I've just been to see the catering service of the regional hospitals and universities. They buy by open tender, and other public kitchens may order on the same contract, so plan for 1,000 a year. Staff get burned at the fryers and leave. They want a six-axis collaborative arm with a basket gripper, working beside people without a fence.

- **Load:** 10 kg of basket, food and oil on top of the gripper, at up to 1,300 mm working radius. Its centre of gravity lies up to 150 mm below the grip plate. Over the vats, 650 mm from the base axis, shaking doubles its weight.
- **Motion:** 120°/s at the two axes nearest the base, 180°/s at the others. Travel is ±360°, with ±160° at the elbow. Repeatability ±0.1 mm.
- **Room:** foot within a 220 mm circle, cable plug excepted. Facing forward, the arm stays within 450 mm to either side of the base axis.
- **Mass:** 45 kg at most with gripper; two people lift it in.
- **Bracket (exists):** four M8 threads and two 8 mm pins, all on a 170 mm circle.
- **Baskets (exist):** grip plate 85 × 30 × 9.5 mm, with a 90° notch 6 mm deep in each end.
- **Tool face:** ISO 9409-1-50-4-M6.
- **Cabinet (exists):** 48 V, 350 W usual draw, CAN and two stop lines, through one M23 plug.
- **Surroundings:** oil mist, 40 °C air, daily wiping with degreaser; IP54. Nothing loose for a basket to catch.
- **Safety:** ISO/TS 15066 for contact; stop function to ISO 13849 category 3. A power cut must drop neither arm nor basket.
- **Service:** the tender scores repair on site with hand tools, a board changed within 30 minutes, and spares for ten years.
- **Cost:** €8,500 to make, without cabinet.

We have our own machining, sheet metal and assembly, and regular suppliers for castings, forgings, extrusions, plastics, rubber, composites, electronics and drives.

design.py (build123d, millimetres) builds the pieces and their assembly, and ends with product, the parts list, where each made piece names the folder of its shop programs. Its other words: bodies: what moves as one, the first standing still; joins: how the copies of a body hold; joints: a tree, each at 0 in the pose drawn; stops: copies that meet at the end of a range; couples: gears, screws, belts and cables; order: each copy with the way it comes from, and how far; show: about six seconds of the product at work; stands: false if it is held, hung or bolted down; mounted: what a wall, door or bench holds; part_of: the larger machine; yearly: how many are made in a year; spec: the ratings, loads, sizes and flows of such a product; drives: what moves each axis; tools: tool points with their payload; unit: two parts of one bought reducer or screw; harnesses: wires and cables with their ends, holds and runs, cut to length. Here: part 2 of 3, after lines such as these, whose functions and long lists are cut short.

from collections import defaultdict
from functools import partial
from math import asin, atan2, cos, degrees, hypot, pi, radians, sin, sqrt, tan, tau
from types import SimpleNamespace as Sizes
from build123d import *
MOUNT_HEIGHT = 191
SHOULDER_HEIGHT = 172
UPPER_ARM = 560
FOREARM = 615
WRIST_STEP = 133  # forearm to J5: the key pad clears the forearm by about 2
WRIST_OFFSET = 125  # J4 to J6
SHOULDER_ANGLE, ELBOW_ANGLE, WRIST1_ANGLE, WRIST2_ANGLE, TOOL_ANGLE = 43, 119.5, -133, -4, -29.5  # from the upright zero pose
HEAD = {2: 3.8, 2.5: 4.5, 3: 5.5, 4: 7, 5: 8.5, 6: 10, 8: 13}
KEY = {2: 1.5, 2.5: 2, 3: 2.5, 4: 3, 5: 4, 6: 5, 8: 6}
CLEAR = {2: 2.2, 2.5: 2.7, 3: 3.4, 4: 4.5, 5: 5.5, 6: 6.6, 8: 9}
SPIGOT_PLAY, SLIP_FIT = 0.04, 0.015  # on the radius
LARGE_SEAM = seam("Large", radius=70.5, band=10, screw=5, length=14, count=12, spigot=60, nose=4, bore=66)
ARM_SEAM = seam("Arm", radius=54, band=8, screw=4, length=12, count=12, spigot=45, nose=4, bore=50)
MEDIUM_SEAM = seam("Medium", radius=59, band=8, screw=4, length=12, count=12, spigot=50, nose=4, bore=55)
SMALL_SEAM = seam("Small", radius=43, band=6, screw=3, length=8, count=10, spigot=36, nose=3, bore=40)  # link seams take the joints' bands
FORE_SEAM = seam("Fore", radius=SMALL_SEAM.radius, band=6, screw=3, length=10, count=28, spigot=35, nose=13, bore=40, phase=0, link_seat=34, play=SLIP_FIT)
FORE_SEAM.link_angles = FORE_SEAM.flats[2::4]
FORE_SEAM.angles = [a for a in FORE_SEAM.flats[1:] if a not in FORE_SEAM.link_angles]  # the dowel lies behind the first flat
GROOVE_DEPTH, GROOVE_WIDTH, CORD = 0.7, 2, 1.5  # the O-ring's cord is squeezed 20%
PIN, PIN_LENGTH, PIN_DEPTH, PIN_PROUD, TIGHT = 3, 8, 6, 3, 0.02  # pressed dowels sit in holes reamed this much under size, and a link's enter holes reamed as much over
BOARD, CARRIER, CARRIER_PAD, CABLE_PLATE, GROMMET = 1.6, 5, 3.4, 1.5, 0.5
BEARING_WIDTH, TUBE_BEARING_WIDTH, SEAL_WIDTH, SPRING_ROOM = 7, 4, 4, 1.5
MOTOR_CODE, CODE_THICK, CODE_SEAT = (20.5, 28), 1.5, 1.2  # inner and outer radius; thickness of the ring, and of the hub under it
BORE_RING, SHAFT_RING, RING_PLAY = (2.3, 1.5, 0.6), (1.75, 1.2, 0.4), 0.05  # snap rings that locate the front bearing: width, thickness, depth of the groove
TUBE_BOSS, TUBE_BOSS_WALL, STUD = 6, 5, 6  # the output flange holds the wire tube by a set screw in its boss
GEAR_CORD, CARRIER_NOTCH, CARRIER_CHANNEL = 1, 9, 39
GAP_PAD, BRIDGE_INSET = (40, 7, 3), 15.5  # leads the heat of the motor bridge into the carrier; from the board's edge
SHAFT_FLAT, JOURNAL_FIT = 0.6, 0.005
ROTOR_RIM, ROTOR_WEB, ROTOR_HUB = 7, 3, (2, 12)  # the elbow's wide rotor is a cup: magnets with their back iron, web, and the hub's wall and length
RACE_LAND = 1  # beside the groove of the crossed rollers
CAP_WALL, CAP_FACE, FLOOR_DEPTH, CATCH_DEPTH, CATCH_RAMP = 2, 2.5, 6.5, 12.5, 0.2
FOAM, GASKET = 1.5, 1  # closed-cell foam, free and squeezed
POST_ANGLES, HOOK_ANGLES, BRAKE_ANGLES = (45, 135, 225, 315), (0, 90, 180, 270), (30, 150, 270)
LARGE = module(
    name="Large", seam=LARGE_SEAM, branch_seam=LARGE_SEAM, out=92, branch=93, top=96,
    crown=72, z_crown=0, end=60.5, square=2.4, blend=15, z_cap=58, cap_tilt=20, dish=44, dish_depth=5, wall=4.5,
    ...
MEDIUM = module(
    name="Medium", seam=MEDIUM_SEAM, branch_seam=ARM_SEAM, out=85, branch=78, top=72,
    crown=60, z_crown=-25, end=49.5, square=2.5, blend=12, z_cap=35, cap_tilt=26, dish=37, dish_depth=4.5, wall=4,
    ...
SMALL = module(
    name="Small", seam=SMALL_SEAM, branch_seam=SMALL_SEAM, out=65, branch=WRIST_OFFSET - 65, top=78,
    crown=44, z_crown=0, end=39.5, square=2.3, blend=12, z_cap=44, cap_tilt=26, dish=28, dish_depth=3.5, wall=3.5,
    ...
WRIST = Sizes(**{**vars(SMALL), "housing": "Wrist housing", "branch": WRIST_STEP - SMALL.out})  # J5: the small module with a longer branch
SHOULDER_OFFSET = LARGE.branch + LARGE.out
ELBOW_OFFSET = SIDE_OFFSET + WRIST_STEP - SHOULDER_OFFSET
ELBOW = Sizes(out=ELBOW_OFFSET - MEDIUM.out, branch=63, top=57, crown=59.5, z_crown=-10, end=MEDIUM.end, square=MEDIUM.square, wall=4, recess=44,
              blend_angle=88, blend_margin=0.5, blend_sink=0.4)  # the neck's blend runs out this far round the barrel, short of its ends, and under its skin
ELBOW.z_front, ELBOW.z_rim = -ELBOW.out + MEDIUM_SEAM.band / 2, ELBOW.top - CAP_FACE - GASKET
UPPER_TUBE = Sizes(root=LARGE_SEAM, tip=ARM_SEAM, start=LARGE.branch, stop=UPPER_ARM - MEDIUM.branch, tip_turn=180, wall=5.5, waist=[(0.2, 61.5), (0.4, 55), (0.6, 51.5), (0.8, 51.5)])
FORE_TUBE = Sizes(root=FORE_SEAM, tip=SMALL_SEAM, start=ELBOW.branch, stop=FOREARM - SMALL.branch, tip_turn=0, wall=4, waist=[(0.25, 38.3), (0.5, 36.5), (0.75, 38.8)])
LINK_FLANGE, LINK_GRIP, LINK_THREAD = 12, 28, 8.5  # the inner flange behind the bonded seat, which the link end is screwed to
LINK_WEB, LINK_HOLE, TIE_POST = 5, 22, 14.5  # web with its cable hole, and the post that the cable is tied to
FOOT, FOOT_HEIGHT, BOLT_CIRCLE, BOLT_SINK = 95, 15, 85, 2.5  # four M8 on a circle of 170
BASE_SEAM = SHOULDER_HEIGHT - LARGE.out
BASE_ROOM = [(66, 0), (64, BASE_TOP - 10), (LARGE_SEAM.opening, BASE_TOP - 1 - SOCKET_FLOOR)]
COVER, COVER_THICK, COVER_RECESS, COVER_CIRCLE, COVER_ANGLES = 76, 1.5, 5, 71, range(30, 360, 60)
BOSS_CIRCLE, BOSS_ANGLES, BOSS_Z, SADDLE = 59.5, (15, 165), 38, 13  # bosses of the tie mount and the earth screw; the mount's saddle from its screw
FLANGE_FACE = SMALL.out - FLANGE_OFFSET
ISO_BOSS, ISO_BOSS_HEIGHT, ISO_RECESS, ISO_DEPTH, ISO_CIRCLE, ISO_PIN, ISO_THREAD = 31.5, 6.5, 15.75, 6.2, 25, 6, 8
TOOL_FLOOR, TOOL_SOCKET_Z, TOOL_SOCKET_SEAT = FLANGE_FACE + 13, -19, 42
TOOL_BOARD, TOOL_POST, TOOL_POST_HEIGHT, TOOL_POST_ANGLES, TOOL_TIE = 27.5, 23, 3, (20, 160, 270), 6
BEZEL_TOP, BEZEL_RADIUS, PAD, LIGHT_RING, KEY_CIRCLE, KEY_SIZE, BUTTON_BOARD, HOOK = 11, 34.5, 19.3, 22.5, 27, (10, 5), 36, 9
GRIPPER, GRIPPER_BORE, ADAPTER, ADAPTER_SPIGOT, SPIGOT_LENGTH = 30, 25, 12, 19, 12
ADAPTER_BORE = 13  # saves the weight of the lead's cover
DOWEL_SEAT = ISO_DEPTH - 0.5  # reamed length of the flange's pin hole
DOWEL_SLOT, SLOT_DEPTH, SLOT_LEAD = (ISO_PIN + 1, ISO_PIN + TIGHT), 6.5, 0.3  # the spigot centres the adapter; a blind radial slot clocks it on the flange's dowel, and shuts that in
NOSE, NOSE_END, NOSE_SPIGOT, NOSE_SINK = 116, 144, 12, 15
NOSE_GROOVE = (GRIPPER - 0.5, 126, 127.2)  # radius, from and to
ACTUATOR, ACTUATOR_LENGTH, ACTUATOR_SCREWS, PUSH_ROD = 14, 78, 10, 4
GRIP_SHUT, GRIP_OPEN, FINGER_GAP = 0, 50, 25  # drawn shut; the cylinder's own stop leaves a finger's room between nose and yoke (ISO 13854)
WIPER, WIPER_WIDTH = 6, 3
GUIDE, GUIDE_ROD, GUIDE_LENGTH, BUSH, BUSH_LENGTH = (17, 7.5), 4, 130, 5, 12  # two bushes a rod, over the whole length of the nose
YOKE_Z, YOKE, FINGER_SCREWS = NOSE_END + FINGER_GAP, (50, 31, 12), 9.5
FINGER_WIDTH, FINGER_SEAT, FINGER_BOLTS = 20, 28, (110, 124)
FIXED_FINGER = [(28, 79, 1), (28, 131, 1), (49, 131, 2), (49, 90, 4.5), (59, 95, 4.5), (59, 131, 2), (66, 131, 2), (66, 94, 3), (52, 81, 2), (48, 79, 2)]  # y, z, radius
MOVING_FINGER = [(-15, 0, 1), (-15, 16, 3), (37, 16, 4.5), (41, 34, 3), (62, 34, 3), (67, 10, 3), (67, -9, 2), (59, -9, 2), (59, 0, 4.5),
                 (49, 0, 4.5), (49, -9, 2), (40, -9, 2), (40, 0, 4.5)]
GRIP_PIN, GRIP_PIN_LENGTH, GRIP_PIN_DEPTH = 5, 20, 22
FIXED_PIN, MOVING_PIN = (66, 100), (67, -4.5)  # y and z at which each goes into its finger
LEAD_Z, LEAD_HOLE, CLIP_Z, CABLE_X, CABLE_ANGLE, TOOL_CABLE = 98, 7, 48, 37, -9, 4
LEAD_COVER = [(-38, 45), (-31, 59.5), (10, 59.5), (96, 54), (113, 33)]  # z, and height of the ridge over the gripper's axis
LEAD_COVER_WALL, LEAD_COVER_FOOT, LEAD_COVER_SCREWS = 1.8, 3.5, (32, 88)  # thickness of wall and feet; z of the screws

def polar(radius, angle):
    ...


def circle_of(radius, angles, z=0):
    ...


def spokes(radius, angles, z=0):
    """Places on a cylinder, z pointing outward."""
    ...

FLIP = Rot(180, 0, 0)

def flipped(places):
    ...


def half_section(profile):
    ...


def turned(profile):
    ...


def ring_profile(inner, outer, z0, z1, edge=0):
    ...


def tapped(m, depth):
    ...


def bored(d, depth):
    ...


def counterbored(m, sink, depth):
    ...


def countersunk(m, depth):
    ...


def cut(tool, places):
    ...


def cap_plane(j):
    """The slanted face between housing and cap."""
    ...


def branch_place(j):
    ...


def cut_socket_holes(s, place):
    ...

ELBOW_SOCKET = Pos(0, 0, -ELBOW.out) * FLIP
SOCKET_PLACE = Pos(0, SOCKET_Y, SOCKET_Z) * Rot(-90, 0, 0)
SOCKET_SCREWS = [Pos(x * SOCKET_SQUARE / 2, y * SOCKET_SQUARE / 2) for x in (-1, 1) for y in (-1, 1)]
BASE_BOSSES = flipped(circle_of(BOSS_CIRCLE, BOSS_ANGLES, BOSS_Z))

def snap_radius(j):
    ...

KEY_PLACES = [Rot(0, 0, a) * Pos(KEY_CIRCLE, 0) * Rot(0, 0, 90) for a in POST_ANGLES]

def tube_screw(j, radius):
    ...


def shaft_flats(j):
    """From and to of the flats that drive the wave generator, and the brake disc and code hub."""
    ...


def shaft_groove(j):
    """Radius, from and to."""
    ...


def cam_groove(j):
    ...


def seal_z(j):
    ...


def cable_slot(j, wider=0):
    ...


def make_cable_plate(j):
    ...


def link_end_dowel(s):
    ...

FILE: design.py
def cover_outline():
    with BuildSketch() as sketch:
        Circle(COVER)
        with Locations(*circle_of(COVER_CIRCLE, COVER_ANGLES)):
            Circle(CLEAR[3] / 2, mode=Mode.SUBTRACT)
    return sketch.sketch


def make_base_cover():
    with BuildPart() as part:
        extrude(cover_outline(), COVER_THICK)
    return part.part


def make_base_gasket():
    with BuildPart() as part:
        with BuildSketch():
            add(cover_outline())
            Circle(BASE_ROOM[0][0], mode=Mode.SUBTRACT)
        extrude(amount=FOAM)
    return part.part


# ================================================================ boards
def make_drive_board(j):
    with BuildPart() as part:
        with BuildSketch():
            Circle(j.board)
            Rectangle(2 * j.flat, 2 * j.flat, mode=Mode.INTERSECT)
            Circle(j.board_hole, mode=Mode.SUBTRACT)
            with Locations(*circle_of(j.post, POST_ANGLES)):
                Circle(1.6, mode=Mode.SUBTRACT)
        extrude(amount=BOARD)
    return part.part


def make_reading_board(j):
    """Lies face down under the carrier, so its y is the joint's -y."""
    with BuildPart() as part:
        with BuildSketch():
            with Locations((0, (j.flat + 3) / 2)):
                RectangleRounded(39.5, j.flat - 3, 3)
            Circle(j.tube + 0.8, mode=Mode.SUBTRACT)
            with Locations(*[(x, -y) for x, y in j.reading_screws]):
                Circle(CLEAR[2] / 2, mode=Mode.SUBTRACT)
        extrude(amount=BOARD)
    return part.part


def make_button_board():
    with BuildPart() as part:
        with BuildSketch():
            Circle(BUTTON_BOARD)
            with PolarLocations(snap_radius(SMALL) - 0.6, 4):
                RectangleRounded(3, HOOK + 2, 1, mode=Mode.SUBTRACT)
            with Locations(*circle_of(SMALL.post, POST_ANGLES)):
                Circle(1.6, mode=Mode.SUBTRACT)
        extrude(amount=BOARD)
    return part.part


def make_tool_board():
    with BuildPart() as part:
        with BuildSketch():
            Circle(TOOL_BOARD)
            with Locations(*circle_of(TOOL_POST, TOOL_POST_ANGLES)):
                Circle(CLEAR[2.5] / 2, mode=Mode.SUBTRACT)
            with Locations((-3.5, TOOL_TIE), (3.5, TOOL_TIE)):  # slots for the tie
                RectangleRounded(2, 4, 0.6, mode=Mode.SUBTRACT)
        extrude(amount=BOARD)
    return part.part


# ================================================================ tool flange and gripper
def tool_flange_profile():
    s, step = SMALL_SEAM, FLANGE_FACE + ISO_BOSS_HEIGHT
    return [(0, FLANGE_FACE + ISO_DEPTH), (ISO_RECESS, FLANGE_FACE + ISO_DEPTH), (ISO_RECESS, FLANGE_FACE, 1), (ISO_BOSS - 0.01, FLANGE_FACE, 1), (ISO_BOSS - 0.01, step),
            (s.radius, step, 1.5), (s.radius, -s.band / 2), (s.lip, -s.band / 2), (s.lip, s.mouth, 0.4), (s.spigot, s.mouth, 0.5), (s.spigot, s.floor),
            (s.opening, s.floor, 0.3), (s.opening, TOOL_FLOOR), (0, TOOL_FLOOR)]


def make_tool_flange():
    with BuildPart() as part:
        revolve(half_section(tool_flange_profile()), Axis.Z)
        cut_socket_holes(SMALL_SEAM, Pos())
        cut(tapped(6, ISO_THREAD), flipped(circle_of(ISO_CIRCLE, POST_ANGLES, FLANGE_FACE)))
        cut(bored(ISO_PIN, ISO_DEPTH), [Pos(0, ISO_CIRCLE, FLANGE_FACE) * FLIP])
        cut(tapped(2.5, 6.5), circle_of(TOOL_POST, TOOL_POST_ANGLES, TOOL_FLOOR))
        cut(bored(12, 2), spokes(TOOL_SOCKET_SEAT + 2, [-CABLE_ANGLE], TOOL_SOCKET_Z))
        cut(bored(8, 15), spokes(TOOL_SOCKET_SEAT, [-CABLE_ANGLE], TOOL_SOCKET_Z))  # M8 x 1 for the tool socket
    return part.part


ADAPTER_PROFILE = [(ADAPTER_BORE, -5), (ISO_RECESS - 0.01, -5, 0.6), (ISO_RECESS - 0.01, 0), (ISO_BOSS, 0, 0.3), (ISO_BOSS, ADAPTER, 0.3), (ADAPTER_SPIGOT - SPIGOT_PLAY, ADAPTER),
                   (ADAPTER_SPIGOT - SPIGOT_PLAY, ADAPTER + SPIGOT_LENGTH, 0.6), (ADAPTER_BORE, ADAPTER + SPIGOT_LENGTH)]
BODY_PROFILE = [(ADAPTER_SPIGOT, ADAPTER, 0.5), (GRIPPER, ADAPTER, 0.3), (GRIPPER, NOSE, 0.3), (GRIPPER_BORE, NOSE, 0.5),
                (GRIPPER_BORE, ADAPTER + SPIGOT_LENGTH + 1), (ADAPTER_SPIGOT, ADAPTER + SPIGOT_LENGTH + 1)]
NOSE_BACK = NOSE - NOSE_SPIGOT
NOSE_PROFILE = [(PUSH_ROD + 2, NOSE_BACK, 0.4), (GRIPPER_BORE - SPIGOT_PLAY, NOSE_BACK, 0.6), (GRIPPER_BORE - SPIGOT_PLAY, NOSE), (GRIPPER, NOSE, 0.3), (GRIPPER, NOSE_END, 2),
                (PUSH_ROD + 1.5, NOSE_END), (PUSH_ROD + 1.5, NOSE_BACK + 4), (PUSH_ROD + 2, NOSE_BACK + 4)]
REAR_SCREWS = (HOOK_ANGLES, ADAPTER + SPIGOT_LENGTH / 2)  # angles and z
NOSE_SCREWS = ((55, 125, 235, 305), NOSE - NOSE_SPIGOT / 2)
GUIDES = [Pos(side * GUIDE[0], GUIDE[1]) for side in (-1, 1)]
CLIP_SCREW_ANGLES = (-14, 14)  # from the cable


def dowel_slot(wider=0):
    with BuildSketch() as sketch:
        with Locations((0, -ISO_CIRCLE)):
            SlotOverall(DOWEL_SLOT[0] + 2 * wider, DOWEL_SLOT[1] + 2 * wider, rotation=90)
    return sketch.sketch


def make_gripper_adapter():
    with BuildPart() as part:
        revolve(half_section(ADAPTER_PROFILE), Axis.Z)
        cut(counterbored(6, 6.5, ADAPTER), circle_of(ISO_CIRCLE, POST_ANGLES, ADAPTER))
        extrude(dowel_slot(), SLOT_DEPTH, mode=Mode.SUBTRACT)
        chamfer(part.edges(Select.LAST).group_by(Axis.Z)[0], SLOT_LEAD)
        cut(tapped(4, 11), spokes(ADAPTER_SPIGOT, *REAR_SCREWS))
    return part.part


def cut_finger_seat():
    z0, z1 = FIXED_FINGER[0][1] - 0.1, FIXED_FINGER[1][1] + 0.1
    with Locations((0, FINGER_SEAT, z0)):
        Box(40, 5, z1 - z0, align=(Align.CENTER, Align.MIN, Align.MIN), mode=Mode.SUBTRACT)


def make_gripper_body():
    with BuildPart() as part:
        revolve(half_section(BODY_PROFILE), Axis.Z)
        cut_finger_seat()
        cut(Rot(0, 0, 30) * countersunk(4, 12), spokes(GRIPPER, *REAR_SCREWS) + spokes(GRIPPER, *NOSE_SCREWS))
        cut(bored(CLEAR[5], 9), spokes(GRIPPER + 1, [90], FINGER_BOLTS[0]))
        cut(bored(LEAD_HOLE, 10), spokes(GRIPPER + 1, [CABLE_ANGLE], LEAD_Z))
        cut(bored(3, 9), spokes(GRIPPER + 1, [CABLE_ANGLE + a for a in CLIP_SCREW_ANGLES], CLIP_Z))
        cut(bored(3, 9), lead_cover_places(GRIPPER + 1, CABLE_ANGLE))
    return part.part


def lead_cover_places(radius, turn=0):
    return [p for z in LEAD_COVER_SCREWS for p in spokes(radius, (turn - 40, turn + 40), z)]


def lead_cover_body(inset=0):
    with BuildPart() as part:
        for z, top in LEAD_COVER:
            (low, foot), (high, ridge) = [(x - inset, 20 - 0.15 * (x - inset) - inset) for x in (20, top)]
            with BuildSketch(Plane.XY.offset(z + inset if z < 0 else z - inset)) as outline:
                Polygon((low, -foot), (high, -ridge), (high, ridge), (low, foot), align=None)
                fillet(outline.vertices().group_by(Axis.X)[-1], 6 - inset)
        loft(ruled=True)
    return part.part


def make_lead_cover():
    """On the gripper's axis, its ridge along +x; its feet lie on the gripper's body, and it stays clear of flange and adapter."""
    rim, flange, boss = GRIPPER + LEAD_COVER_FOOT, SMALL_SEAM.radius + 0.5, ISO_BOSS + 0.5
    with BuildPart() as part:
        revolve(half_section([(GRIPPER - 1, 14), (rim, 14, 1), (rim, 100, 1), (GRIPPER - 1, 100)]), Axis.Z)
        Box(40, 50, 240, align=(Align.MIN, Align.CENTER, Align.CENTER), mode=Mode.INTERSECT)
        add(lead_cover_body())
        add(lead_cover_body(LEAD_COVER_WALL), mode=Mode.SUBTRACT)
        revolve(half_section([(0, -60), (flange, -60), (flange, 0.5 - ISO_BOSS_HEIGHT), (boss, 0.5 - ISO_BOSS_HEIGHT), (boss, ADAPTER + 0.5),
                              (GRIPPER, ADAPTER + 0.5), (GRIPPER, NOSE_END), (0, NOSE_END)]), Axis.Z, mode=Mode.SUBTRACT)
        cut(counterbored(3, LEAD_COVER_FOOT - 1.8, LEAD_COVER_FOOT + 1), lead_cover_places(rim))
    return part.part


def make_gripper_nose():
    with BuildPart() as part:
        revolve(half_section(NOSE_PROFILE), Axis.Z)
        revolve(half_section(ring_profile(GRIPPER + 1, *NOSE_GROOVE)), Axis.Z, mode=Mode.SUBTRACT)
        cut_finger_seat()
        cut(bored(2 * BUSH, 42), [Pos(0, 0, NOSE_END) * p for p in GUIDES])
        cut(bored(2 * WIPER, WIPER_WIDTH), [Pos(0, 0, NOSE_END) * p for p in (Pos(), *GUIDES)])
        cut(counterbored(3, NOSE_SINK, 42), [Pos(0, y, NOSE_END) for y in (-ACTUATOR_SCREWS, ACTUATOR_SCREWS)])
        cut(tapped(4, 8.5), spokes(GRIPPER_BORE, *NOSE_SCREWS))
        cut(tapped(5, 8.5), spokes(GRIPPER_BORE, [90], FINGER_BOLTS[0]))
        cut(tapped(5, 11), spokes(FINGER_SEAT, [90], FINGER_BOLTS[1]))
    return part.part


def make_yoke():
    with BuildPart() as part:
        with BuildSketch():
            RectangleRounded(YOKE[0], YOKE[1], 8)
        extrude(amount=YOKE[2])
        cut(bored(2 * GUIDE_ROD - TIGHT, YOKE[2]), flipped(GUIDES))
        cut(bored(5, YOKE[2]), [Pos(0, y, YOKE[2]) for y in (-FINGER_SCREWS, FINGER_SCREWS)])
        cut(counterbored(4, 5, YOKE[2]), [Pos(0, 0, YOKE[2])])
    return part.part


def finger_blank(corners):
    with BuildPart() as part:
        with BuildSketch(Plane.YZ) as side:
            with BuildLine():
                Polyline(*[c[:2] for c in corners], close=True)
            make_face()
            for y, z, radius in corners:
                fillet(side.vertices().sort_by_distance((y, z, 0))[0], radius)
        extrude(amount=FINGER_WIDTH / 2, both=True)
    return part.part


FINGER_GRIPS = (10, 11)  # under the heads of the fixed finger's two screws


def grip_pin_place(pin):
    return spokes(pin[0], [90], pin[1])[0]


def make_fixed_finger():
    with BuildPart() as part:
        add(finger_blank(FIXED_FINGER))
        for z, grip in zip(FINGER_BOLTS, FINGER_GRIPS):
            cut(counterbored(5, 40 - grip, 40), spokes(FINGER_SEAT + 40, [90], z))
        cut(bored(GRIP_PIN - TIGHT, GRIP_PIN_DEPTH), [grip_pin_place(FIXED_PIN)])
    return part.part


def make_moving_finger():
    with BuildPart() as part:
        add(finger_blank(MOVING_FINGER))
        cut(counterbored(5, 6, 16), [Pos(0, y, 16) for y in (-FINGER_SCREWS, FINGER_SCREWS)])
        cut(bored(GRIP_PIN - TIGHT, GRIP_PIN_DEPTH), [grip_pin_place(MOVING_PIN)])
    return part.part


# ================================================================ bought parts
def screw(m, length, head, key, top):
    with BuildPart() as part:
        revolve(half_section([(0, -length), (m / 2, -length, 0.12 * m), *head, (0, top)]), Axis.Z)
        with BuildSketch(Plane.XY.offset(top)):
            RegularPolygon(key / 2, 6, major_radius=False)
        extrude(amount=-0.4 * m, mode=Mode.SUBTRACT)
    return part.part


def make_cap_screw(m, length):
    return screw(m, length, [(m / 2, 0), (HEAD[m] / 2, 0), (HEAD[m] / 2, m, 0.1 * m)], KEY[m], m)


def make_button_screw(m, length):
    return screw(m, length, [(m / 2, 0), (0.95 * m, 0), (0.95 * m, 0.1 * m), (0.75 * m, 0.35 * m), (0.45 * m, 0.55 * m)], KEY[m] - 0.5, 0.55 * m)


def make_pan_screw(m, length):
    return screw(m, length, [(m / 2, 0), (m, 0), (m, 0.36 * m), (0.6 * m, 0.8 * m)], KEY[m], 0.8 * m)


def make_flat_screw(m, length):
    return screw(m, length, [(m / 2, -0.62 * m), (1.12 * m, 0)], KEY[m] - 0.5, 0)


def make_set_screw(m, length):
    return screw(m, length, [(m / 2, 0)], m / 2, 0)


def make_dowel(d, length):
    return turned(ring_profile(0, d / 2, 0, length, 0.3))


def make_sleeve(inner, outer, length):
    return turned(ring_profile(inner, outer, 0, length, 0.2))


def make_standoff(length, stud=STUD):
    with BuildPart() as part:
        with BuildSketch():
            RegularPolygon(2.5, 6, major_radius=False)
        extrude(amount=length)
        if stud:
            add(bored(3, stud))
        cut(bored(3, min(8, length - 1) if stud else length), [Pos(0, 0, length)])
    return part.part


def ball_track(race, width):
    return [(race, 0.3 * width), (race - 0.4, 0.5 * width), (race, 0.7 * width)]


def make_inner_ring(bore, outside, width):
    race = bore + 0.32 * (outside - bore)
    return turned([(bore, 0, 0.3), (race, 0), *ball_track(race, width), (race, width), (bore, width, 0.3)])


def make_outer_ring(bore, outside, width):
    race, shield = bore + 0.32 * (outside - bore) + 0.02, bore + 0.7 * (outside - bore)
    return turned([(race, 0.3), (shield, 0.3), (shield, 0), (outside, 0, 0.3), (outside, width, 0.3), (shield, width), (shield, width - 0.3), (race, width - 0.3),
                   *ball_track(race, width)[::-1]])


def make_wave_spring(j):
    return turned(ring_profile(j.bearing - 2.2, j.bearing - 0.3, 0, SPRING_ROOM))  # as fitted; 3 free


def make_oil_seal(shaft, bore):
    return turned([(shaft, 0.5), (shaft + 1, 0.5), (shaft + 1.3, 3), (bore - 1, 3), (bore - 1, 0), (bore, 0), (bore, SEAL_WIDTH, 0.4), (shaft + 0.6, SEAL_WIDTH), (shaft, 1.2)])


def make_snap_ring(inner, width, thick):
    with BuildPart() as part:
        revolve(half_section(ring_profile(inner, inner + width, 0, thick)), Axis.Z, 340)
    return part.part


def make_gear_o_ring(j):
    with BuildPart() as part:
        with Locations((0, 0, j.z_rigid + GEAR_CORD / 4)):
            Torus(j.flex + 2, GEAR_CORD / 2)
    return part.part


def make_o_ring(s):
    with BuildPart() as part:
        with Locations((0, 0, s.groove + GROOVE_WIDTH / 2)):
            Torus(s.lip - GROOVE_DEPTH + CORD / 2, CORD / 2)
    return part.part


def make_rigid_gear(j):
    with BuildPart() as part:
        revolve(half_section(ring_profile(j.flex + 0.1, j.rigid, j.z_rigid, j.z_roller, 0.4)), Axis.Z)
        revolve(half_section(ring_profile(j.flex + 1.3, j.flex + 2.7, j.z_rigid, j.z_rigid + 0.75 * GEAR_CORD)), Axis.Z, mode=Mode.SUBTRACT)
        cut(bored(CLEAR[j.seam.screw], j.rigid_width), circle_of(j.output_circle, j.output_angles, j.z_roller))
    return part.part


def make_flexspline(j):
    rim = j.seam.bore - 0.02
    with BuildPart() as part:
        revolve(half_section([(j.flex - 0.6, j.z_rigid + 1), (j.flex, j.z_rigid + 1), (j.flex, j.z_plate - 1.2), (j.diaphragm, j.z_plate - 1.2), (j.diaphragm, j.z_brim), (rim, j.z_brim),
                              (rim, j.z_plate, 0.4), (j.diaphragm, j.z_plate), (j.diaphragm, j.z_plate - 0.6), (j.flex - 0.6, j.z_plate - 0.6)]), Axis.Z)
        cut(bored(CLEAR[j.seam.screw], j.brim), circle_of(j.gear_circle, j.gear_angles, j.z_plate))
    return part.part


def raceway(j, play):
    front, rear = j.z_race - j.race_depth, j.z_race + j.race_depth
    collar = front - RACE_LAND - (0 if play else 0.3)
    return [(r + play, z) for r, z in ((j.diaphragm, j.z_roller), (j.diaphragm, collar), (j.race, collar), (j.race, front), (j.race + j.race_depth, j.z_race), (j.race, rear))]


def make_roller_inner(j):
    with BuildPart() as part:
        revolve(half_section([(j.flex + 1.5, j.z_roller), *raceway(j, 0), (j.race, j.z_brim - 1), (j.flex + 1.5, j.z_brim - 1)]), Axis.Z)
        cut(bored(j.seam.screw, j.output_thread), flipped(circle_of(j.output_circle, j.output_angles, j.z_roller)))
    return part.part


def make_roller_outer(j):
    rim = j.seam.bore - 0.02
    with BuildPart() as part:
        revolve(half_section([(rim, j.z_roller, 0.4), *raceway(j, 0.04), (j.race + 0.04, j.z_brim), (rim, j.z_brim)]), Axis.Z)
        cut(bored(CLEAR[j.seam.screw], j.roller_width), circle_of(j.gear_circle, j.gear_angles, j.z_brim))
    return part.part


def add_drive_flat(j, z0, z1):
    with Locations((j.shaft_end - SHAFT_FLAT + 0.02, 0, z0)):
        Box(1, 9, z1 - z0, align=(Align.MIN, Align.CENTER, Align.MIN))


def make_wave_generator(j):
    (front, rear), rim = shaft_flats(j)[0], j.flex - 0.65
    with BuildPart() as part:
        revolve(half_section([(j.shaft_end, j.z_cam), (j.shaft + 3, j.z_cam), (j.shaft + 3, front),
                              (rim - 4.5, front), (rim - 4.5, front + 1), (rim - 1.5, front + 1), (rim - 1.5, front), (rim, front), (rim, j.z_roller), (rim - 1.5, j.z_roller),
                              (rim - 1.5, j.z_roller - 1), (rim - 4.5, j.z_roller - 1), (rim - 4.5, j.z_roller), (j.shaft + 3, j.z_roller), (j.shaft + 3, rear), (j.shaft_end, rear, 0.3)]), Axis.Z)
        add_drive_flat(j, j.z_cam, rear - 1.5)
    return part.part


def make_stator(j):
    with BuildPart() as part:
        revolve(half_section(ring_profile(j.air_gap, j.stator - 0.02, j.z_stack, j.z_stack_end)), Axis.Z)
        with BuildSketch(Plane.XY.offset(j.z_stator)):  # twelve coils
            with PolarLocations((j.air_gap + j.stator - 1) / 2, 12):
                RectangleRounded(j.stator - j.air_gap - 4, 0.5 * j.air_gap, 2)
        extrude(amount=j.z_coil_end - j.z_stator)
    return part.part


def make_rotor(j):
    bore, outside, front, rear = j.shaft + 1.75, j.air_gap - 0.5, j.z_stack - 1, j.z_stack_end + 1
    with BuildPart() as part:
        revolve(half_section(ring_profile(bore, outside, front, rear, 0.4)), Axis.Z)
        if j is MEDIUM:
            hub, z_hub, rim, z_web = bore + ROTOR_HUB[0], front + ROTOR_HUB[1], outside - ROTOR_RIM, front + ROTOR_WEB
            revolve(half_section([(0, z_hub), (hub, z_hub), (hub, z_web), (rim, z_web), (rim, rear), (0, rear)]), Axis.Z, mode=Mode.SUBTRACT)
        with Locations(*spokes(j.air_gap, range(0, 360, 36), (j.z_stack + j.z_stack_end) / 2)):  # gaps between ten magnets
            Box(j.stack + 4, 1.5, 6, mode=Mode.SUBTRACT)
    return part.part


def make_brake_body(j):
    screws = circle_of(j.brake_circle, BRAKE_ANGLES, j.brake_height)
    with BuildPart() as part:
        revolve(half_section(ring_profile(j.shaft + 3, j.brake, 0, 1.5)), Axis.Z)
        revolve(half_section(ring_profile(j.shaft + 3, j.brake, 6.9, j.brake_height, 0.4)), Axis.Z)
        add([p * bored(5, j.brake_height) for p in screws])
        cut(counterbored(j.brake_screw, j.brake_screw + 0.5, j.brake_height), screws)
    return part.part


def make_brake_armature(j):
    with BuildPart() as part:
        revolve(half_section(ring_profile(j.shaft + 3, j.brake, 4.7, 6.9)), Axis.Z)
        cut(bored(5.1, 7), circle_of(j.brake_circle, BRAKE_ANGLES, 7))
    return part.part


def make_brake_disc(j):
    with BuildPart() as part:
        revolve(half_section([(j.shaft_end, 1.8), (j.brake_circle - 3, 1.8), (j.brake_circle - 3, 4.4), (j.shaft + 2, 4.4), (j.shaft + 2, 8), (j.shaft_end, 8)]), Axis.Z)
        add_drive_flat(j, 1.8, 8)
    return part.part


def make_code_ring(inner, outer):
    return turned([(inner, 0, 0.3), (outer, 0), (outer, CODE_THICK), (inner, CODE_THICK)])


def make_base_socket():
    with BuildPart() as part:
        with BuildSketch():
            RectangleRounded(26, 26, 3)
            with Locations(*SOCKET_SCREWS):
                Circle(CLEAR[2.5] / 2, mode=Mode.SUBTRACT)
        extrude(amount=2.5)
        revolve(half_section([(0, -28), (9.8, -28, 0.5), (9.8, 0), (10.5, 0), (10.5, 7), (11.5, 7), (11.5, 18), (0, 18)]), Axis.Z)
    return part.part


def make_base_plug():
    return turned([(11.5, 8), (14, 8, 1), (14, 30, 1), (12.5, 30), (12.5, 62), (10, 66), (10, 76, 1), (0, 76), (0, 18), (11.5, 18)])


def make_tool_socket():
    return turned([(0, -10), (4, -10, 0.4), (4, 0), (5.5, 0), (5.5, 2), (4, 2), (4, 6), (0, 6)])

def make_angled_plug(height):
    """M8 plug; its cable leaves toward -x at that height."""
    with BuildPart() as part:
        revolve(half_section([(4, 0), (4.9, 0), (4.9, height + 4, 1.5), (0, height + 4), (0, 4), (4, 4)]), Axis.Z)
        with Locations(Pos(0, 0, height) * Rot(0, -90, 0)):
            Cone(3.4, 2.8, 13, align=(Align.CENTER, Align.CENTER, Align.MIN))
    return part.part


def make_cable_clip():
    with BuildPart() as part:
        with BuildSketch():
            with Locations((CABLE_X, 0)):
                Circle(TOOL_CABLE / 2 + 1.5)
            Polygon(polar(28, -22), polar(32.3, -22), polar(32.3, -6), (CABLE_X, -3.4), (CABLE_X, 0), (28, 0), align=None)
            mirror(about=Plane.XZ)
            Circle(GRIPPER, mode=Mode.SUBTRACT)
            with Locations((CABLE_X, 0)):
                Circle(TOOL_CABLE / 2, mode=Mode.SUBTRACT)
        extrude(amount=7, both=True)
        cut(counterbored(3, 1, 4), spokes(GRIPPER + 2.8, CLIP_SCREW_ANGLES))
    return part.part


def make_grommet(j):
    with BuildPart() as part:
        extrude(Pos(0, 0, -GROMMET) * cable_slot(j, GROMMET + 1.2), CABLE_PLATE + 2 * GROMMET)
        extrude(Pos(0, 0, -GROMMET) * cable_slot(j), CABLE_PLATE + 2 * GROMMET, mode=Mode.SUBTRACT)
        add(make_cable_plate(j), mode=Mode.SUBTRACT)
    return part.part


def make_gap_pad():
    with BuildPart() as part:
        Box(*GAP_PAD, align=(Align.CENTER, Align.CENTER, Align.MIN))
    return part.part


def make_tie_mount():
    with BuildPart() as part:
        with BuildSketch():
            with Locations((-SADDLE / 2, 0)):
                SlotCenterToCenter(SADDLE, 9)
            Circle(CLEAR[4] / 2, mode=Mode.SUBTRACT)
        extrude(amount=1.5)
        with Locations((-SADDLE, 0, 0)):
            Box(6, 9, 5, align=(Align.CENTER, Align.CENTER, Align.MIN))
        with Locations((-SADDLE, 0, 2.5)):
            Box(6, 4.5, 2, mode=Mode.SUBTRACT)
    return part.part


def make_wiper():
    return turned([(PUSH_ROD + 0.6, 0), (WIPER, 0, 0.3), (WIPER, WIPER_WIDTH), (PUSH_ROD + 0.9, WIPER_WIDTH), (PUSH_ROD + 0.3, WIPER_WIDTH + 1), (PUSH_ROD - 0.15, WIPER_WIDTH + 1), (PUSH_ROD + 0.6, 1.5)])


def make_lead_grommet():
    """On the gripper's axis, its hole along +x; it squeezes the cable and fills the hole in the body."""
    with BuildPart() as part:
        add(spokes(GRIPPER + 1.5, [0])[0] * bored(LEAD_HOLE + 3, 3))
        Cylinder(GRIPPER, 20, mode=Mode.SUBTRACT)
        add(spokes(GRIPPER + 1.5, [0])[0] * bored(LEAD_HOLE + 0.7, GRIPPER - GRIPPER_BORE + 1))
        cut(bored(TOOL_CABLE, 10), spokes(GRIPPER + 2, [0]))
    return part.part


def make_actuator():
    with BuildPart() as part:
        revolve(half_section([(0, -ACTUATOR_LENGTH), (ACTUATOR, -ACTUATOR_LENGTH, 1), (ACTUATOR, 0), (PUSH_ROD + 1.98, 0), (PUSH_ROD + 1.98, 3, 0.3), (PUSH_ROD + 0.05, 3),
                              (PUSH_ROD + 0.05, -8), (6.05, -8), (6.05, GRIP_SHUT - GRIP_OPEN - 16), (0, GRIP_SHUT - GRIP_OPEN - 16)]), Axis.Z)
        add(Pos(0, -15.5) * bored(16, ACTUATOR_LENGTH))  # the motor lies beside the screw
        cut(bored(3, 7), [Pos(0, y) for y in (-ACTUATOR_SCREWS, ACTUATOR_SCREWS)])
    return part.part


def make_push_rod():
    end, nut = YOKE_Z - NOSE_BACK, -8 - GRIP_OPEN
    return turned([(0, nut - 8), (6, nut - 8), (6, nut), (PUSH_ROD, nut), (PUSH_ROD, end, 0.3), (2, end), (2, end - 11), (0, end - 11)])


# ================================================================ where everything sits, and the order in which it goes together
PLACES, BODIES, JOINS, ORDER, MODULES, LINKS = defaultdict(list), defaultdict(list, base=[]), [], [], {}, {}
UP, DOWN = (0, 0, 1), (0, 0, -1)


def point(frame, x=0, y=0, z=0):
    return [round(v, 3) for v in (frame * Pos(x, y, z)).position]


def way(frame, direction=UP):
    return [round(v, 6) for v in (frame * Pos(*direction)).position - frame.position]


def put(piece, body, frame, places=None, z=0):
    """Places copies of a piece on a body, and gives their names."""
    names = []
    for place in places or [Pos(0, 0, z)]:
        PLACES[piece].append(frame * place)
        names.append(f"{piece}-{len(PLACES[piece])}")
    BODIES[body] += names
    return names


def step(names, frame, direction=UP, travel=60):
    return {"put": names, "from": way(frame, direction), "travel": travel}


def group(name, first, *steps):
    ORDER.append({"group": name, "steps": [{"put": first}, *steps]})
    return ["@" + name]


def join(a, b, how):
    JOINS.extend([one, b[0], how] for one in a)


def one_by_one(piece, body, frame, places, travel=25):
    return [step(put(piece, body, frame * p), frame * p, travel=travel) for p in places]


def bearing_name(bore):
    return "Bearing " + {15: "6806", 12.5: "6805", 10: "6804"}[bore]


def tube_bearing_name(bore):
    return "Bearing " + {8.5: "6703", 6: "6701"}[bore]


def build_module(n, j, frame, output, body, driven):
    """Joint n: its housing at frame on body, its output side at output on the driven body."""
    size, m, rotor = j.name, j.seam.screw, f"rotor {n}"
    housing, stator = put(j.housing, body, frame), put(f"{size} stator", body, frame)
    spring = put(f"{size} wave spring", body, frame, z=j.z_hub + BEARING_WIDTH)
    keyed = frame * Rot(0, 0, 180)  # the shaft's flats face the low side of the housing's rim, where a key reaches the code hub's screw
    shaft, magnets = put(f"{size} rotor shaft", rotor, keyed), put(f"{size} rotor", rotor, frame)
    front, rear = (put(f"{bearing_name(j.shaft)} inner", rotor, frame, z=z) + put(f"{bearing_name(j.shaft)} outer", body, frame, z=z) for z in (j.z_shoulder - BEARING_WIDTH, j.z_hub))
    plate, oil_seal = put(f"{size} bearing plate", body, frame), put(f"{size} shaft seal", body, frame, z=seal_z(j))
    bore_ring, shaft_ring = put(f"{size} bore snap ring", body, frame, z=j.z_shoulder), put(f"{size} shaft snap ring", rotor, frame, z=shaft_groove(j)[1] + RING_PLAY)
    shield = group(f"J{n} bearing plate", plate, step(front, frame), {"put": bore_ring, "in_place": "opened"})
    spindle = group(f"J{n} rotor", shaft, step(magnets, frame), step(rear, frame), step(shield, frame, DOWN), {"put": shaft_ring, "in_place": "opened"}, step(oil_seal, frame, DOWN))

    cam, flexspline = put(f"{size} wave generator", rotor, keyed), put(f"{size} flexspline", body, frame)
    cam_ring = put(f"{size} cam snap ring", rotor, keyed * Rot(0, 0, 10), z=cam_groove(j)[1] + RING_PLAY)
    rigid, gear_ring = put(f"{size} rigid gear", driven, output), put(f"{size} gear O-ring", driven, output)
    gear = cam + flexspline + rigid + put(f"{size} crossed roller outer", body, frame) + put(f"{size} crossed roller inner", driven, output)

    flange, nose_seal = put(f"{size} output flange", driven, output), put(f"{size} nose seal", driven, output * Pos(0, 0, j.z_pocket + SEAL_WIDTH) * FLIP)
    dowel = put("Dowel 3x8", driven, output * Pos(j.seam.pin, 0, j.z_face - PIN_PROUD))
    outlet = group(f"J{n} output", flange, step(nose_seal, frame), step(dowel, frame, DOWN))

    brake = put(f"{size} brake magnet", body, frame, z=j.z_brake) + put(f"{size} brake armature", body, frame, z=j.z_brake) + put(f"{size} brake disc", rotor, keyed, z=j.z_brake)
    motor_hub, motor_code = put(f"{size} motor code hub", rotor, keyed), put("Motor code ring", rotor, frame, z=j.z_code)
    tube, output_hub, output_code = put(f"{size} wire tube", driven, output), put(f"{size} output code hub", driven, output), put(f"{size} output code ring", driven, output, z=j.z_code)
    liner = put(f"{size} liner", driven, output)
    codes = [step(group(f"J{n} motor code", motor_hub, step(motor_code, frame)), frame, UP, 90),
             step(group(f"J{n} output code", tube, step(liner, frame, UP, 170), step(output_hub, frame), step(output_code, frame)), frame, UP, 200)]
    locks = [*one_by_one("Set screw M2.5x6", rotor, keyed, spokes(j.shaft_end - SHAFT_FLAT + 6, [0], j.z_hub_screw), 22),  # with the feeler under the chips
             *one_by_one("Set screw M3x5", driven, output, tube_screw(j, j.tube - SLIP_FIT + 5), 8)]

    carrier = put(f"{size} board carrier", body, frame, z=j.z_carrier)
    steady = put(f"{tube_bearing_name(j.tube)} inner", driven, output, z=j.z_carrier) + put(f"{tube_bearing_name(j.tube)} outer", body, frame, z=j.z_carrier)
    reader = put(f"{size} reading board", body, frame * Pos(0, 0, j.z_carrier) * FLIP)
    reader_screws = put("Pan screw M2x6", body, frame, flipped([Pos(x, y, j.z_carrier - BOARD) for x, y in j.reading_screws]))
    pads = [] if size == SMALL.name else put("Gap pad", body, frame * Pos(0, j.flat - BRIDGE_INSET, j.z_carrier + CARRIER))
    head = group(f"J{n} carrier", carrier, step(steady, frame, DOWN), step(reader, frame, DOWN), step(reader_screws, frame, DOWN), *[step([pad], frame) for pad in pads])
    board, cable_plate = put(f"{size} drive board", body, frame, z=j.z_board), put(f"{size} cable plate", body, frame, z=j.z_cable_plate)
    guard = group(f"J{n} cable plate", cable_plate, step(put(f"{size} grommet", body, frame, z=j.z_cable_plate), frame, travel=10))
    posts = [put(f"Standoff M3x{length:g}", body, frame, circle_of(j.post, POST_ANGLES, z))
             for length, z in ((j.lower_post, j.z_brake), (j.middle_post, j.z_board + BOARD), (j.upper_post, j.z_cable_plate + CABLE_PLATE))]
    studs = put("Set screw M3x20", body, frame, circle_of(j.post, POST_ANGLES, j.z_board + BOARD + 5))

    gear_screws = put(f"Screw M{m}x{j.gear_length}", body, frame, flipped(circle_of(j.gear_circle, j.gear_angles, j.z_roller)))
    output_screws = put(f"Screw M{m}x{j.output_length}", driven, output, flipped(circle_of(j.output_circle, j.output_angles, j.z_face + m + 0.5)))
    brake_screws = put(f"Screw M{j.brake_screw}x{j.brake_length}", body, frame, circle_of(j.brake_circle, BRAKE_ANGLES, j.z_brake + j.brake_height - j.brake_screw - 0.5))
    whole = group(f"J{n}", housing,
                  *[step(names, frame, DOWN, 160) for names in (stator, spring, spindle, gear, gear_screws)], {"put": cam_ring, "in_place": "opened"},
                  *[step(names, frame, DOWN, 160) for names in (gear_ring, outlet, output_screws)],
                  *[step(names, frame, UP, 90) for names in (brake, brake_screws)], *codes,
                  *[step(names, frame, UP, 90) for names in (posts[0], studs, head, board, posts[1], guard, posts[2])], *locks)

    for a, b in ((stator, housing), (magnets, shaft), (output_hub, tube), (motor_code, motor_hub), (output_code, output_hub), (pads, carrier)):
        join(a, b, "glue")
    for a, b in ((front[:1] + rear[:1], shaft), (oil_seal, plate), (nose_seal, flange), (steady[1:], carrier), (dowel, flange)):
        join(a, b, "press")
    for a, b in ((bore_ring, plate), (shaft_ring + cam_ring, shaft)):
        join(a, b, "snap")
    join(liner, tube, "stake")
    MODULES[n] = Sizes(j=j, frame=frame, body=body, driven=driven, stator=stator[0], rotor=magnets[0], cam=cam[0], flexspline=flexspline[0], rigid=rigid[0], brake=brake[0],
                       board=board[0], reader=reader[0], cable_plate=cable_plate[0], posts=posts, tube=tube[0])
    return whole


def close_seam(s, place, body, socket, spigot, coming, running=True):
    """The steps for the piece or group that comes last at a seam, then for the seam's screws and band."""
    ring, steps = put(f"{s.name} sliding ring" if running else f"{(SMALL_SEAM if s is FORE_SEAM else s).name} O-ring", body, place), []
    if running:
        join(ring, socket, "snap")
    if coming is spigot:
        steps.append(step(ring, place, travel=20))
    else:
        coming = group(f"{socket[0]} with ring", coming, step(ring, place))
    return [*steps, step(coming, place, UP if coming is spigot else DOWN, 40),
            *one_by_one(f"Screw M{s.screw}x{s.length}", body, place, spokes(s.seat, s.angles), s.length + 2),
            {"put": put(f"{s.name} band", body, place), "in_place": "opened"}]  # the closed band waits stretched on the neighbouring piece and is slid over the screws


def build_link(name, t, body, root, tip):
    tube = put(name, body, root, z=t.root.band / 2)
    ends = [put(f"{s.name} link end", body, place) for s, place in ((t.root, root), (t.tip, tip))]
    join(ends[0] + ends[1], tube, "glue")
    posts = one_by_one(f"Standoff M3x{SMALL.upper_post:g}", body, Pos(), [place * Pos(TIE_POST, 0, s.floor) * FLIP for s, place in ((t.root, root), (t.tip, tip))])
    LINKS[name] = [Sizes(post=post["put"][0], seam=s, frame=place) for post, s, place in zip(posts, (t.root, t.tip), (root, tip))]
    plugs = []
    for s, place, end in zip((t.root, t.tip), (root, tip), ends):
        outer, inner = put("Dowel 3x8", body, place * Pos(s.pin, 0, s.floor - PIN_PROUD)), put("Dowel 3x8", body, place * link_end_dowel(s), z=PIN_PROUD - PIN_LENGTH)
        join(outer + inner, end, "press")
        plugs.append(step(group(f"{end[0]} with dowels", end, step(outer, place, DOWN), step(inner, place)), place, DOWN))
    screws = [step(put("Screw M4x35", body, place, flipped(circle_of(s.link_circle, s.link_angles, s.band / 2 + s.link_seat - LINK_GRIP))), place, DOWN) for s, place in ((t.root, root), (t.tip, tip))]
    return group(name, tube, *plugs, *screws, *posts)


def snap_on(face, j, body, rim, holder, *more):
    foam = put(f"{j.name} face gasket", body, rim, z=GASKET - FOAM)
    for names in (foam, *more):
        join(names, face, "glue")
    join(face, holder, "snap")
    ORDER.append(step(group(f"{face[0]} with gasket", face, *[step(names, rim, DOWN) for names in (foam, *more)]), rim))


def close_cap(n, board=False):
    at = MODULES[n]
    j, frame, body = at.j, at.frame, at.body
    floor, rim = frame * Pos(0, 0, j.z_floor + CAP_WALL), frame * Pos(0, 0, j.z_rim)
    cap, foam = put(f"{j.name} cap", body, frame), put(f"{j.name} cap gasket", body, frame * cap_plane(j).location, z=GASKET - FOAM)
    join(foam, cap, "glue")
    ORDER.append(step(group(f"J{n} cap", cap, step(foam, frame, DOWN)), frame, travel=80))
    if board:
        ORDER.append(step(put("Button board", body, floor), frame))
    ORDER.append(step(put("Button screw M3x8" if board else "Button screw M3x6", body, floor, circle_of(j.post, POST_ANGLES, BOARD if board else 0)), frame))
    if board:
        ORDER.extend(step(names, frame) for names in (put("Guide pad", body, floor), put("Key", body, floor, KEY_PLACES)))
        snap_on(put("Key bezel", body, floor), j, body, rim, cap, put("Light ring", body, floor))
    else:
        snap_on(put(f"{j.name} cap face", body, frame, z=j.top), j, body, rim, cap)


def frame_at(origin, branch, cap):
    return Plane(origin, x_dir=branch, z_dir=cap).location


def leaning(angle):
    return Vector(sin(radians(angle)), 0, cos(radians(angle)))


Y = Vector(0, 1, 0)
UPPER_WAY, FORE_WAY, WRIST_WAY = leaning(SHOULDER_ANGLE), leaning(SHOULDER_ANGLE + ELBOW_ANGLE), leaning(SHOULDER_ANGLE + ELBOW_ANGLE + WRIST1_ANGLE)
TOOL_WAY = Y.rotate(Axis((0, 0, 0), WRIST_WAY), WRIST2_ANGLE)
MOUNT = Pos(0, 0, MOUNT_HEIGHT)
J1 = frame_at(point(MOUNT, z=SHOULDER_HEIGHT), -Y, UP)
J2 = frame_at(J1.position - Y * SHOULDER_OFFSET, UPPER_WAY, -Y)
J3 = frame_at(J2.position + UPPER_WAY * UPPER_ARM, -UPPER_WAY, Y)
ELBOW_AT = frame_at(J3.position - Y * ELBOW_OFFSET, FORE_WAY, -Y)
J4 = frame_at(ELBOW_AT.position + FORE_WAY * FOREARM, -FORE_WAY, -Y)
J5 = frame_at(J4.position + Y * WRIST_STEP, -Y, WRIST_WAY)
J6 = frame_at(J5.position - WRIST_WAY * WRIST_OFFSET, WRIST_WAY, -TOOL_WAY)
FLANGE_AT = J6 * Pos(0, 0, -SMALL.out) * Rot(0, 0, -90 - TOOL_ANGLE)
GRIPPER_AT = FLANGE_AT * Pos(0, 0, FLANGE_FACE) * FLIP
CABLE_AT = GRIPPER_AT * Rot(0, 0, CABLE_ANGLE)
SEAMS = {1: MOUNT * Pos(0, 0, BASE_SEAM), 2: J1 * branch_place(LARGE), 3: ELBOW_AT * ELBOW_SOCKET, 4: J5 * branch_place(WRIST), 5: J6 * branch_place(SMALL), 6: FLANGE_AT}
UPPER_ENDS = J2 * branch_place(LARGE), J3 * branch_place(MEDIUM)
FORE_ENDS = ELBOW_AT * branch_place(ELBOW), J4 * branch_place(SMALL)


def build_arm():
    joint = {n: build_module(n, j, frame, SEAMS[n] * Pos(0, 0, j.out), body, driven) for n, j, frame, body, driven in (
        (1, LARGE, J1, "turret", "base"), (2, LARGE, J2, "upper arm", "turret"), (3, MEDIUM, J3, "upper arm", "forearm"),
        (4, SMALL, J4, "forearm", "wrist 1"), (5, WRIST, J5, "wrist 1", "wrist 2"), (6, SMALL, J6, "wrist 2", "flange"))}
    upper, fore = build_link("Upper arm", UPPER_TUBE, "upper arm", *UPPER_ENDS), build_link("Forearm", FORE_TUBE, "forearm", *FORE_ENDS)
    floor, inlet = MOUNT, MOUNT * SOCKET_PLACE
    base, elbow, flange = put("Base", "base", floor), put("Elbow", "forearm", ELBOW_AT), put("Tool flange", "flange", FLANGE_AT)
    ORDER.append({"put": base})
    shoulder = group("shoulder", joint[2], *close_seam(LARGE_SEAM, UPPER_ENDS[0], "upper arm", ["Large housing-2"], upper, upper, running=False))
    ORDER.extend([
        *close_seam(LARGE_SEAM, SEAMS[1], "base", base, joint[1], joint[1]),
        *close_seam(LARGE_SEAM, SEAMS[2], "turret", ["Large housing-1"], shoulder, shoulder),
        *close_seam(ARM_SEAM, UPPER_ENDS[1], "upper arm", ["Medium housing-1"], upper, joint[3], running=False),
        *close_seam(MEDIUM_SEAM, SEAMS[3], "forearm", elbow, joint[3], elbow),
        *close_seam(FORE_SEAM, FORE_ENDS[0], "forearm", elbow, fore, fore, running=False),
        *close_seam(SMALL_SEAM, FORE_ENDS[1], "forearm", ["Small housing-1"], fore, joint[4], running=False),
        *close_seam(SMALL_SEAM, SEAMS[4], "wrist 1", ["Wrist housing-1"], joint[4], joint[5]),
        *close_seam(SMALL_SEAM, SEAMS[5], "wrist 2", ["Small housing-2"], joint[5], joint[6])])

    inside = FLANGE_AT * Pos(0, 0, TOOL_FLOOR)
    tool_end = group("tool end", flange,
                     step(put("Board spacer", "flange", inside, circle_of(TOOL_POST, TOOL_POST_ANGLES)), inside),
                     step(put("Tool board", "flange", inside, z=TOOL_POST_HEIGHT), inside),
                     step(put("Screw M2.5x10", "flange", inside, circle_of(TOOL_POST, TOOL_POST_ANGLES, TOOL_POST_HEIGHT + BOARD)), inside),
                     *one_by_one("Tool socket", "flange", FLANGE_AT, spokes(TOOL_SOCKET_SEAT, [-CABLE_ANGLE], TOOL_SOCKET_Z)))
    ORDER.extend(close_seam(SMALL_SEAM, SEAMS[6], "flange", flange, joint[6], tool_end))

    underside = COVER_RECESS - GASKET - COVER_THICK
    cover, foam = put("Base cover", "base", floor, z=underside), put("Base gasket", "base", floor, z=COVER_RECESS - GASKET)
    join(foam, cover, "glue")
    ORDER.extend([step(put("Tie mount", "base", TIE_MOUNT), TIE_MOUNT), step(put("Screw M4x10", "base", TIE_MOUNT, z=1.5), TIE_MOUNT),
                  step(put("Base socket", "base", inlet), inlet), step(put("Screw M2.5x10", "base", inlet * Pos(0, 0, 2.5), SOCKET_SCREWS), inlet),
                  step(put("Earth screw", "base", EARTH, z=0.8), EARTH),
                  step(group("base cover", cover, step(foam, floor)), floor, DOWN),
                  step(put("Button screw M3x8", "base", floor, flipped(circle_of(COVER_CIRCLE, COVER_ANGLES, underside))), floor, DOWN)])
    for n in MODULES:
        close_cap(n, board=n == 6)
    snap_on(put("Medium cap face", "forearm", ELBOW_AT, z=ELBOW.top), MEDIUM, "forearm", ELBOW_AT * Pos(0, 0, ELBOW.z_rim), elbow)
    ORDER.extend([*[{"put": put("Base bolt", "base", floor, circle_of(BOLT_CIRCLE, [a], FOOT_HEIGHT - BOLT_SINK)), "path": [[0, 0, 30], [*polar(120, a), 0]]} for a in POST_ANGLES],
                  step(put("Base plug", "base", inlet), inlet)])


TIE_MOUNT, EARTH = (MOUNT * boss for boss in BASE_BOSSES)


def pinned_finger(name, body, frame, pin):
    finger, place = put(name, body, frame), frame * grip_pin_place(pin)
    dowel = put("Grip pin", body, place, z=1 - GRIP_PIN_DEPTH)
    join(dowel, finger, "press")
    return group(name, finger, step(dowel, place, travel=25))


def build_gripper():
    at = GRIPPER_AT
    adapter, dowel = put("Gripper adapter", "flange", at), put("Dowel 6x12", "flange", at * Pos(0, -ISO_CIRCLE, -DOWEL_SEAT))
    nose, bushes = put("Gripper nose", "flange", at), [put("Guide bush", "flange", at * Pos(0, 0, z), GUIDES) for z in (NOSE_BACK, NOSE_END - WIPER_WIDTH - BUSH_LENGTH)]
    wipers = put("Rod wiper", "flange", at * Pos(0, 0, NOSE_END - WIPER_WIDTH), [Pos(), *GUIDES])
    body, grommet = put("Gripper body", "flange", at), put("Lead grommet", "flange", CABLE_AT, z=LEAD_Z)  # both spigots in the body are set with sealant, and so is the bored adapter's in the tool flange
    yoke, rods = put("Yoke", "finger", at, z=YOKE_Z), put("Guide rod", "finger", at * Pos(0, 0, YOKE_Z + YOKE[2] - GUIDE_LENGTH), GUIDES)
    for a, b in ((bushes[0] + bushes[1] + wipers, nose), (rods, yoke), (grommet, body)):
        join(a, b, "press")
    slide = group("yoke", yoke, step(rods, at, DOWN))
    drive = group("gripper drive", nose, step(bushes[0], at, DOWN), step(bushes[1], at), step(wipers, at),
                  step(put("Gripper actuator", "flange", at, z=NOSE_BACK) + put("Push rod", "finger", at, z=NOSE_BACK), at, DOWN, 80),
                  step(put("Screw M3x30", "flange", at, [Pos(0, y, NOSE_END - NOSE_SINK) for y in (-ACTUATOR_SCREWS, ACTUATOR_SCREWS)]), at),
                  step(slide, at, travel=90), step(put("Screw M4x16", "finger", at, z=YOKE_Z + YOKE[2] - 5), at))
    finger = at * Pos(0, 0, YOKE_Z + YOKE[2])
    ORDER.extend([
        step(dowel, at), step(adapter, at), step(put("Screw M6x12", "flange", at, circle_of(ISO_CIRCLE, POST_ANGLES, ADAPTER - 6.5)), at),
        step(body, at), step(grommet, CABLE_AT, (1, 0, 0), 15), *one_by_one("Flat screw M4x20", "flange", at, spokes(GRIPPER - 0.3, *REAR_SCREWS)),
        step(drive, at, travel=110), *one_by_one("Flat screw M4x12", "flange", at, spokes(GRIPPER - 0.3, *NOSE_SCREWS)),
        step(pinned_finger("Fixed finger", "flange", at, FIXED_PIN), at, (0, 1, 0)),
        step(put("Screw M5x20", "flange", at, [spokes(FINGER_SEAT + grip, [90], z)[0] for z, grip in zip(FINGER_BOLTS, FINGER_GRIPS)]), at, (0, 1, 0)),
        step(pinned_finger("Moving finger", "finger", finger, MOVING_PIN), at), step(put("Screw M5x20", "finger", finger, [Pos(0, y, 10) for y in (-FINGER_SCREWS, FINGER_SCREWS)]), at),
        step(put("Cable clip", "flange", CABLE_AT, z=CLIP_Z), CABLE_AT, (1, 0, 0)), *one_by_one("Button screw M3x6", "flange", CABLE_AT, spokes(GRIPPER + 1.8, CLIP_SCREW_ANGLES, CLIP_Z)),
        *one_by_one("Tool plug", "flange", CABLE_AT, [spokes(TOOL_SOCKET_SEAT + 2, [0], FLANGE_FACE - TOOL_SOCKET_Z)[0]]),
        step(put("Lead cover", "flange", CABLE_AT), CABLE_AT, (1, 0, 0), 80), *one_by_one("Button screw M3x6", "flange", CABLE_AT, lead_cover_places(GRIPPER + 1.8))])


build_arm()
build_gripper()


# Rails, all from the controller through the base socket:
#   +48V      motors and logic: 7.5 A on average, 30 A while shoulder and elbow lift at full speed; slow fuse of 15 A in the controller; 2 x 0.75 mm2 (21 A) or AWG16 (21 A) on XT30 (15 A, 30 A peak) up to J3.
#             Behind a slow 8 A fuse on J3's board, AWG20 (12 A) or 2 x AWG24 (10 A) on VH feeds the wrists; behind a 1 A fuse on J6's board, AWG26 (3.3 A) on GH (1 A) feeds the tool board.
#             From it each drive board makes 5 V (encoders, 0.11 A) and 3.3 V (logic, key pad, 0.1 A), and the tool board 3.3 V.
#   ENABLE_A  48 V, 0.7 A, fused at 1 A; AWG26 on GH. It alone feeds the six brake coils; it also holds on the series switch in each 12 V gate supply, and the tool's 24 V converter.
#   ENABLE_B  48 V, 0.7 A, fused at 1 A; AWG26 on GH. The six gate supplies and the tool's 24 V (gripper, 1 A) are made from it alone.
# Stop, in two channels (ISO 13849 category 3): one contact of the station's mushroom button opens ENABLE_A, the other ENABLE_B. Either stops all bridges and the gripper, whatever
#   the processors do. The brakes close as they lose A, or as their processor opens the low-side switch on losing B; the gripper's screw locks itself and keeps the basket.
#   Two contactors open +48V after a fixed 0.5 s; the braking resistor stays on the arm's side of them, and each board has a suppressor.
#   All seven processors read both lines. At each start and each rest the safety card drops them in turn, and a line that stays live, shorted to +48V or to the other, bars the next move.
# Rescue: a hold-to-run key in the cabinet feeds +48V and ENABLE_A only. One chosen brake opens at a time, while bridges and gripper stay dead. Two screws in front take the moving finger off.
# The rails are earthed extra-low voltage; the socket's PE contact is bonded to the base.
# From board to board run the power pair, the stop lines and the CAN pair: plugs J1 and J3 toward the tube, plugs J2 and J4 toward the branch. Only the CAN pair is twisted; the rest
#   lie loose in the PTFE liners. Through a joint of +-360 degrees each pole is two fine-stranded PTFE cores in one contact. If only the stretch on the axis twists,
#   J1 and J2 ask 2000 degrees a metre of 0.75 mm2, which bears 2110; J3 1080 of silicone AWG20 (1770); the wrists 2690 of AWG24 (3440).
# In each joint: motor on the three-phase bridge, by three or two MR30 (15 A a contact, 30 A for seconds) or a terminal block (17.5 A), brake on a low-side switch (J6), both encoders on SPI by a flat cable (J7);
#   in the last, the key pad (J8). A standing motor carries its current's crest: 8.5, 9.5 and 4.7 A a contact at rated torque, and 13.1, 13.8 and 8.4 A at peak torque.
HARNESSES = []
BUS_WIRE = "AWG26 PTFE flex"
WIRE_SIZE = {"AWG16 silicone": 2.88, "AWG20 silicone": 1.94, "AWG16 PTFE": 2, "AWG20 PTFE": 1.35, "0.75 mm2 PTFE flex": 1.63, "AWG24 PTFE flex": 1, BUS_WIRE: 0.87}
BUS_WIRES = (("orange", 0.7), ("white", 0.05), ("blue", 0.05), ("violet", 0.7))  # colour and amps
TOOL_BUS = (6, 5, 1, 2, 3, 4)  # pins of plus, minus and the bus between the last joint and the tool board
LEAD_PLACES = {1: [(0, -0.5)], 2: [(-2.8, -0.5), (2.8, -0.5)], 3: [(-2.7, -1.6), (0, 3.1), (2.7, -1.6)]}  # of a motor's leads in their hole
CUT_LENGTHS = {
    "Large motor": [106], "Medium motor": [89], "Small motor": [72],
    "Large brake": [60], "Medium brake": [60], "Small brake": [60],
    "Large encoders": [24], "Medium encoders": [24], "Small encoders": [22],
    "Base": [320, 75, 75, 45, 45],
    "Shoulder": [305, 68, 55, 45, 45],
    "Upper arm": [85, 425, 60, 68, 55, 55, 55],
    "Forearm": [250, 530, 55, 33, 37, 47, 50],
    "Wrist 1": [205, 28, 24, 47, 50],
    "Wrist 2": [205, 28, 24, 47, 50],
    "Flange": [175, 27, 11],
    "Key pad": [80],
    "Tool socket": [20],
    "Gripper": [62, 80],
}


def harness(name, after, ends, holds, runs, size=None, **conductors):
    """Each run gets the free lengths between its ends and holds from CUT_LENGTHS; the one that rests in a link is braided."""
    lengths = iter(CUT_LENGTHS.get(size or name, ()))
    runs = [[item for stop in run[:-1] for item in ((stop, next(lengths, 0)) if isinstance(stop, str) else (stop,))] + run[-1:] for run in runs]
    runs = [{"via": run, "cover": "braid"} if run[0] == "root" else run for run in runs]
    HARNESSES.append({"name": name, "after": after, "ends": ends, "holds": holds, "runs": runs, **conductors})


def points(frame, *places):
    return [point(frame, *p) for p in places]


def tie(copy, frame, place, along, **more):
    return {"tie": copy, "at": point(frame, *place), "along": way(frame, along), **more}


def plug(board, ref, **more):
    return {"board": board, "ref": ref, **more}


def board_end(n, after, refs, hold, lead_in, tails, threaded=False):
    """Where a trunk meets a drive board: its tie, the way from the tie toward the next board, and the tails to its two plugs."""
    at, names = MODULES[n], (f"power {n}", f"bus {n}")
    poles = (2, 1) if n < 3 or (n, refs[0]) == (3, "J2") else (1, 2)  # an XT30 has its plus on pin 2
    ends = {name: plug(at.board, ref, after=after, fitted_in_place=threaded) for name, ref in zip(names, refs)}
    return Sizes(ends=ends, holds={f"tie {n}": hold}, way=[f"tie {n}", *points(at.frame, *lead_in)], wires=[],
                 runs=[[f"tie {n}", *points(at.frame, *tail), name] for name, tail in zip(names, tails)], pins=[f"{name}.{pin}" for name, order in zip(names, (poles, (1, 2, 3, 4))) for pin in order])


def tube_end(n, after, r):
    at, j = MODULES[n], MODULES[n].j
    top = j.z_cable_plate + CABLE_PLATE + GROMMET + max(r, 2)
    return board_end(n, after, ("J1", "J3"), tie(at.cable_plate, at.frame, (-j.tie, 0, top), (1, 0, 0), after=after),
                     [(-0.3 * j.tie, 0, top - 0.2 * j.tie), (0, 0, j.z_board), (0, 0, j.z_face)],
                     [[(6 - j.flat, j.power_plug - 26, top - 8)], [(6 - j.flat, 0.6 * j.bus_plug, top - 3)]], threaded=j.name == SMALL.name)


def branch_end(n, after, r):
    at, j = MODULES[n], MODULES[n].j
    (x, y), z, floor = polar(j.post, POST_ANGLES[3]), j.z_brake + j.lower_post / 2, j.branch + j.branch_seam.floor
    past = (j.flat + r + 1.5, 0.8 * y, j.z_board)
    to_link = after != at.board
    beside = polar(j.post + 3 + r, POST_ANGLES[3]) if j is MEDIUM else (x + 3 + r, y)  # over the elbow's wide motor the tie lies outside its post, where pliers pass the brake
    return board_end(n, after, ("J2", "J4"), tie(at.posts[0][3], at.frame, (*beside, z), UP, **({"after": after} if to_link else {})),
                     [(0.7 * x + 0.3 * floor + r, 0.6 * y, -3)] if to_link else [(0.6 * x + 0.4 * floor + r, 0.6 * y, 0.2 * z), (floor - 6, -2, 0)],
                     [[past, (j.flat + r + 3, j.bus_plug + 3, j.z_board + 6) if j is LARGE else (j.flat + 1, j.power_plug - 27, j.z_board + 6)], [past, (j.flat + 1, j.bus_plug - 2, j.z_board + j.middle_post + 1)]])
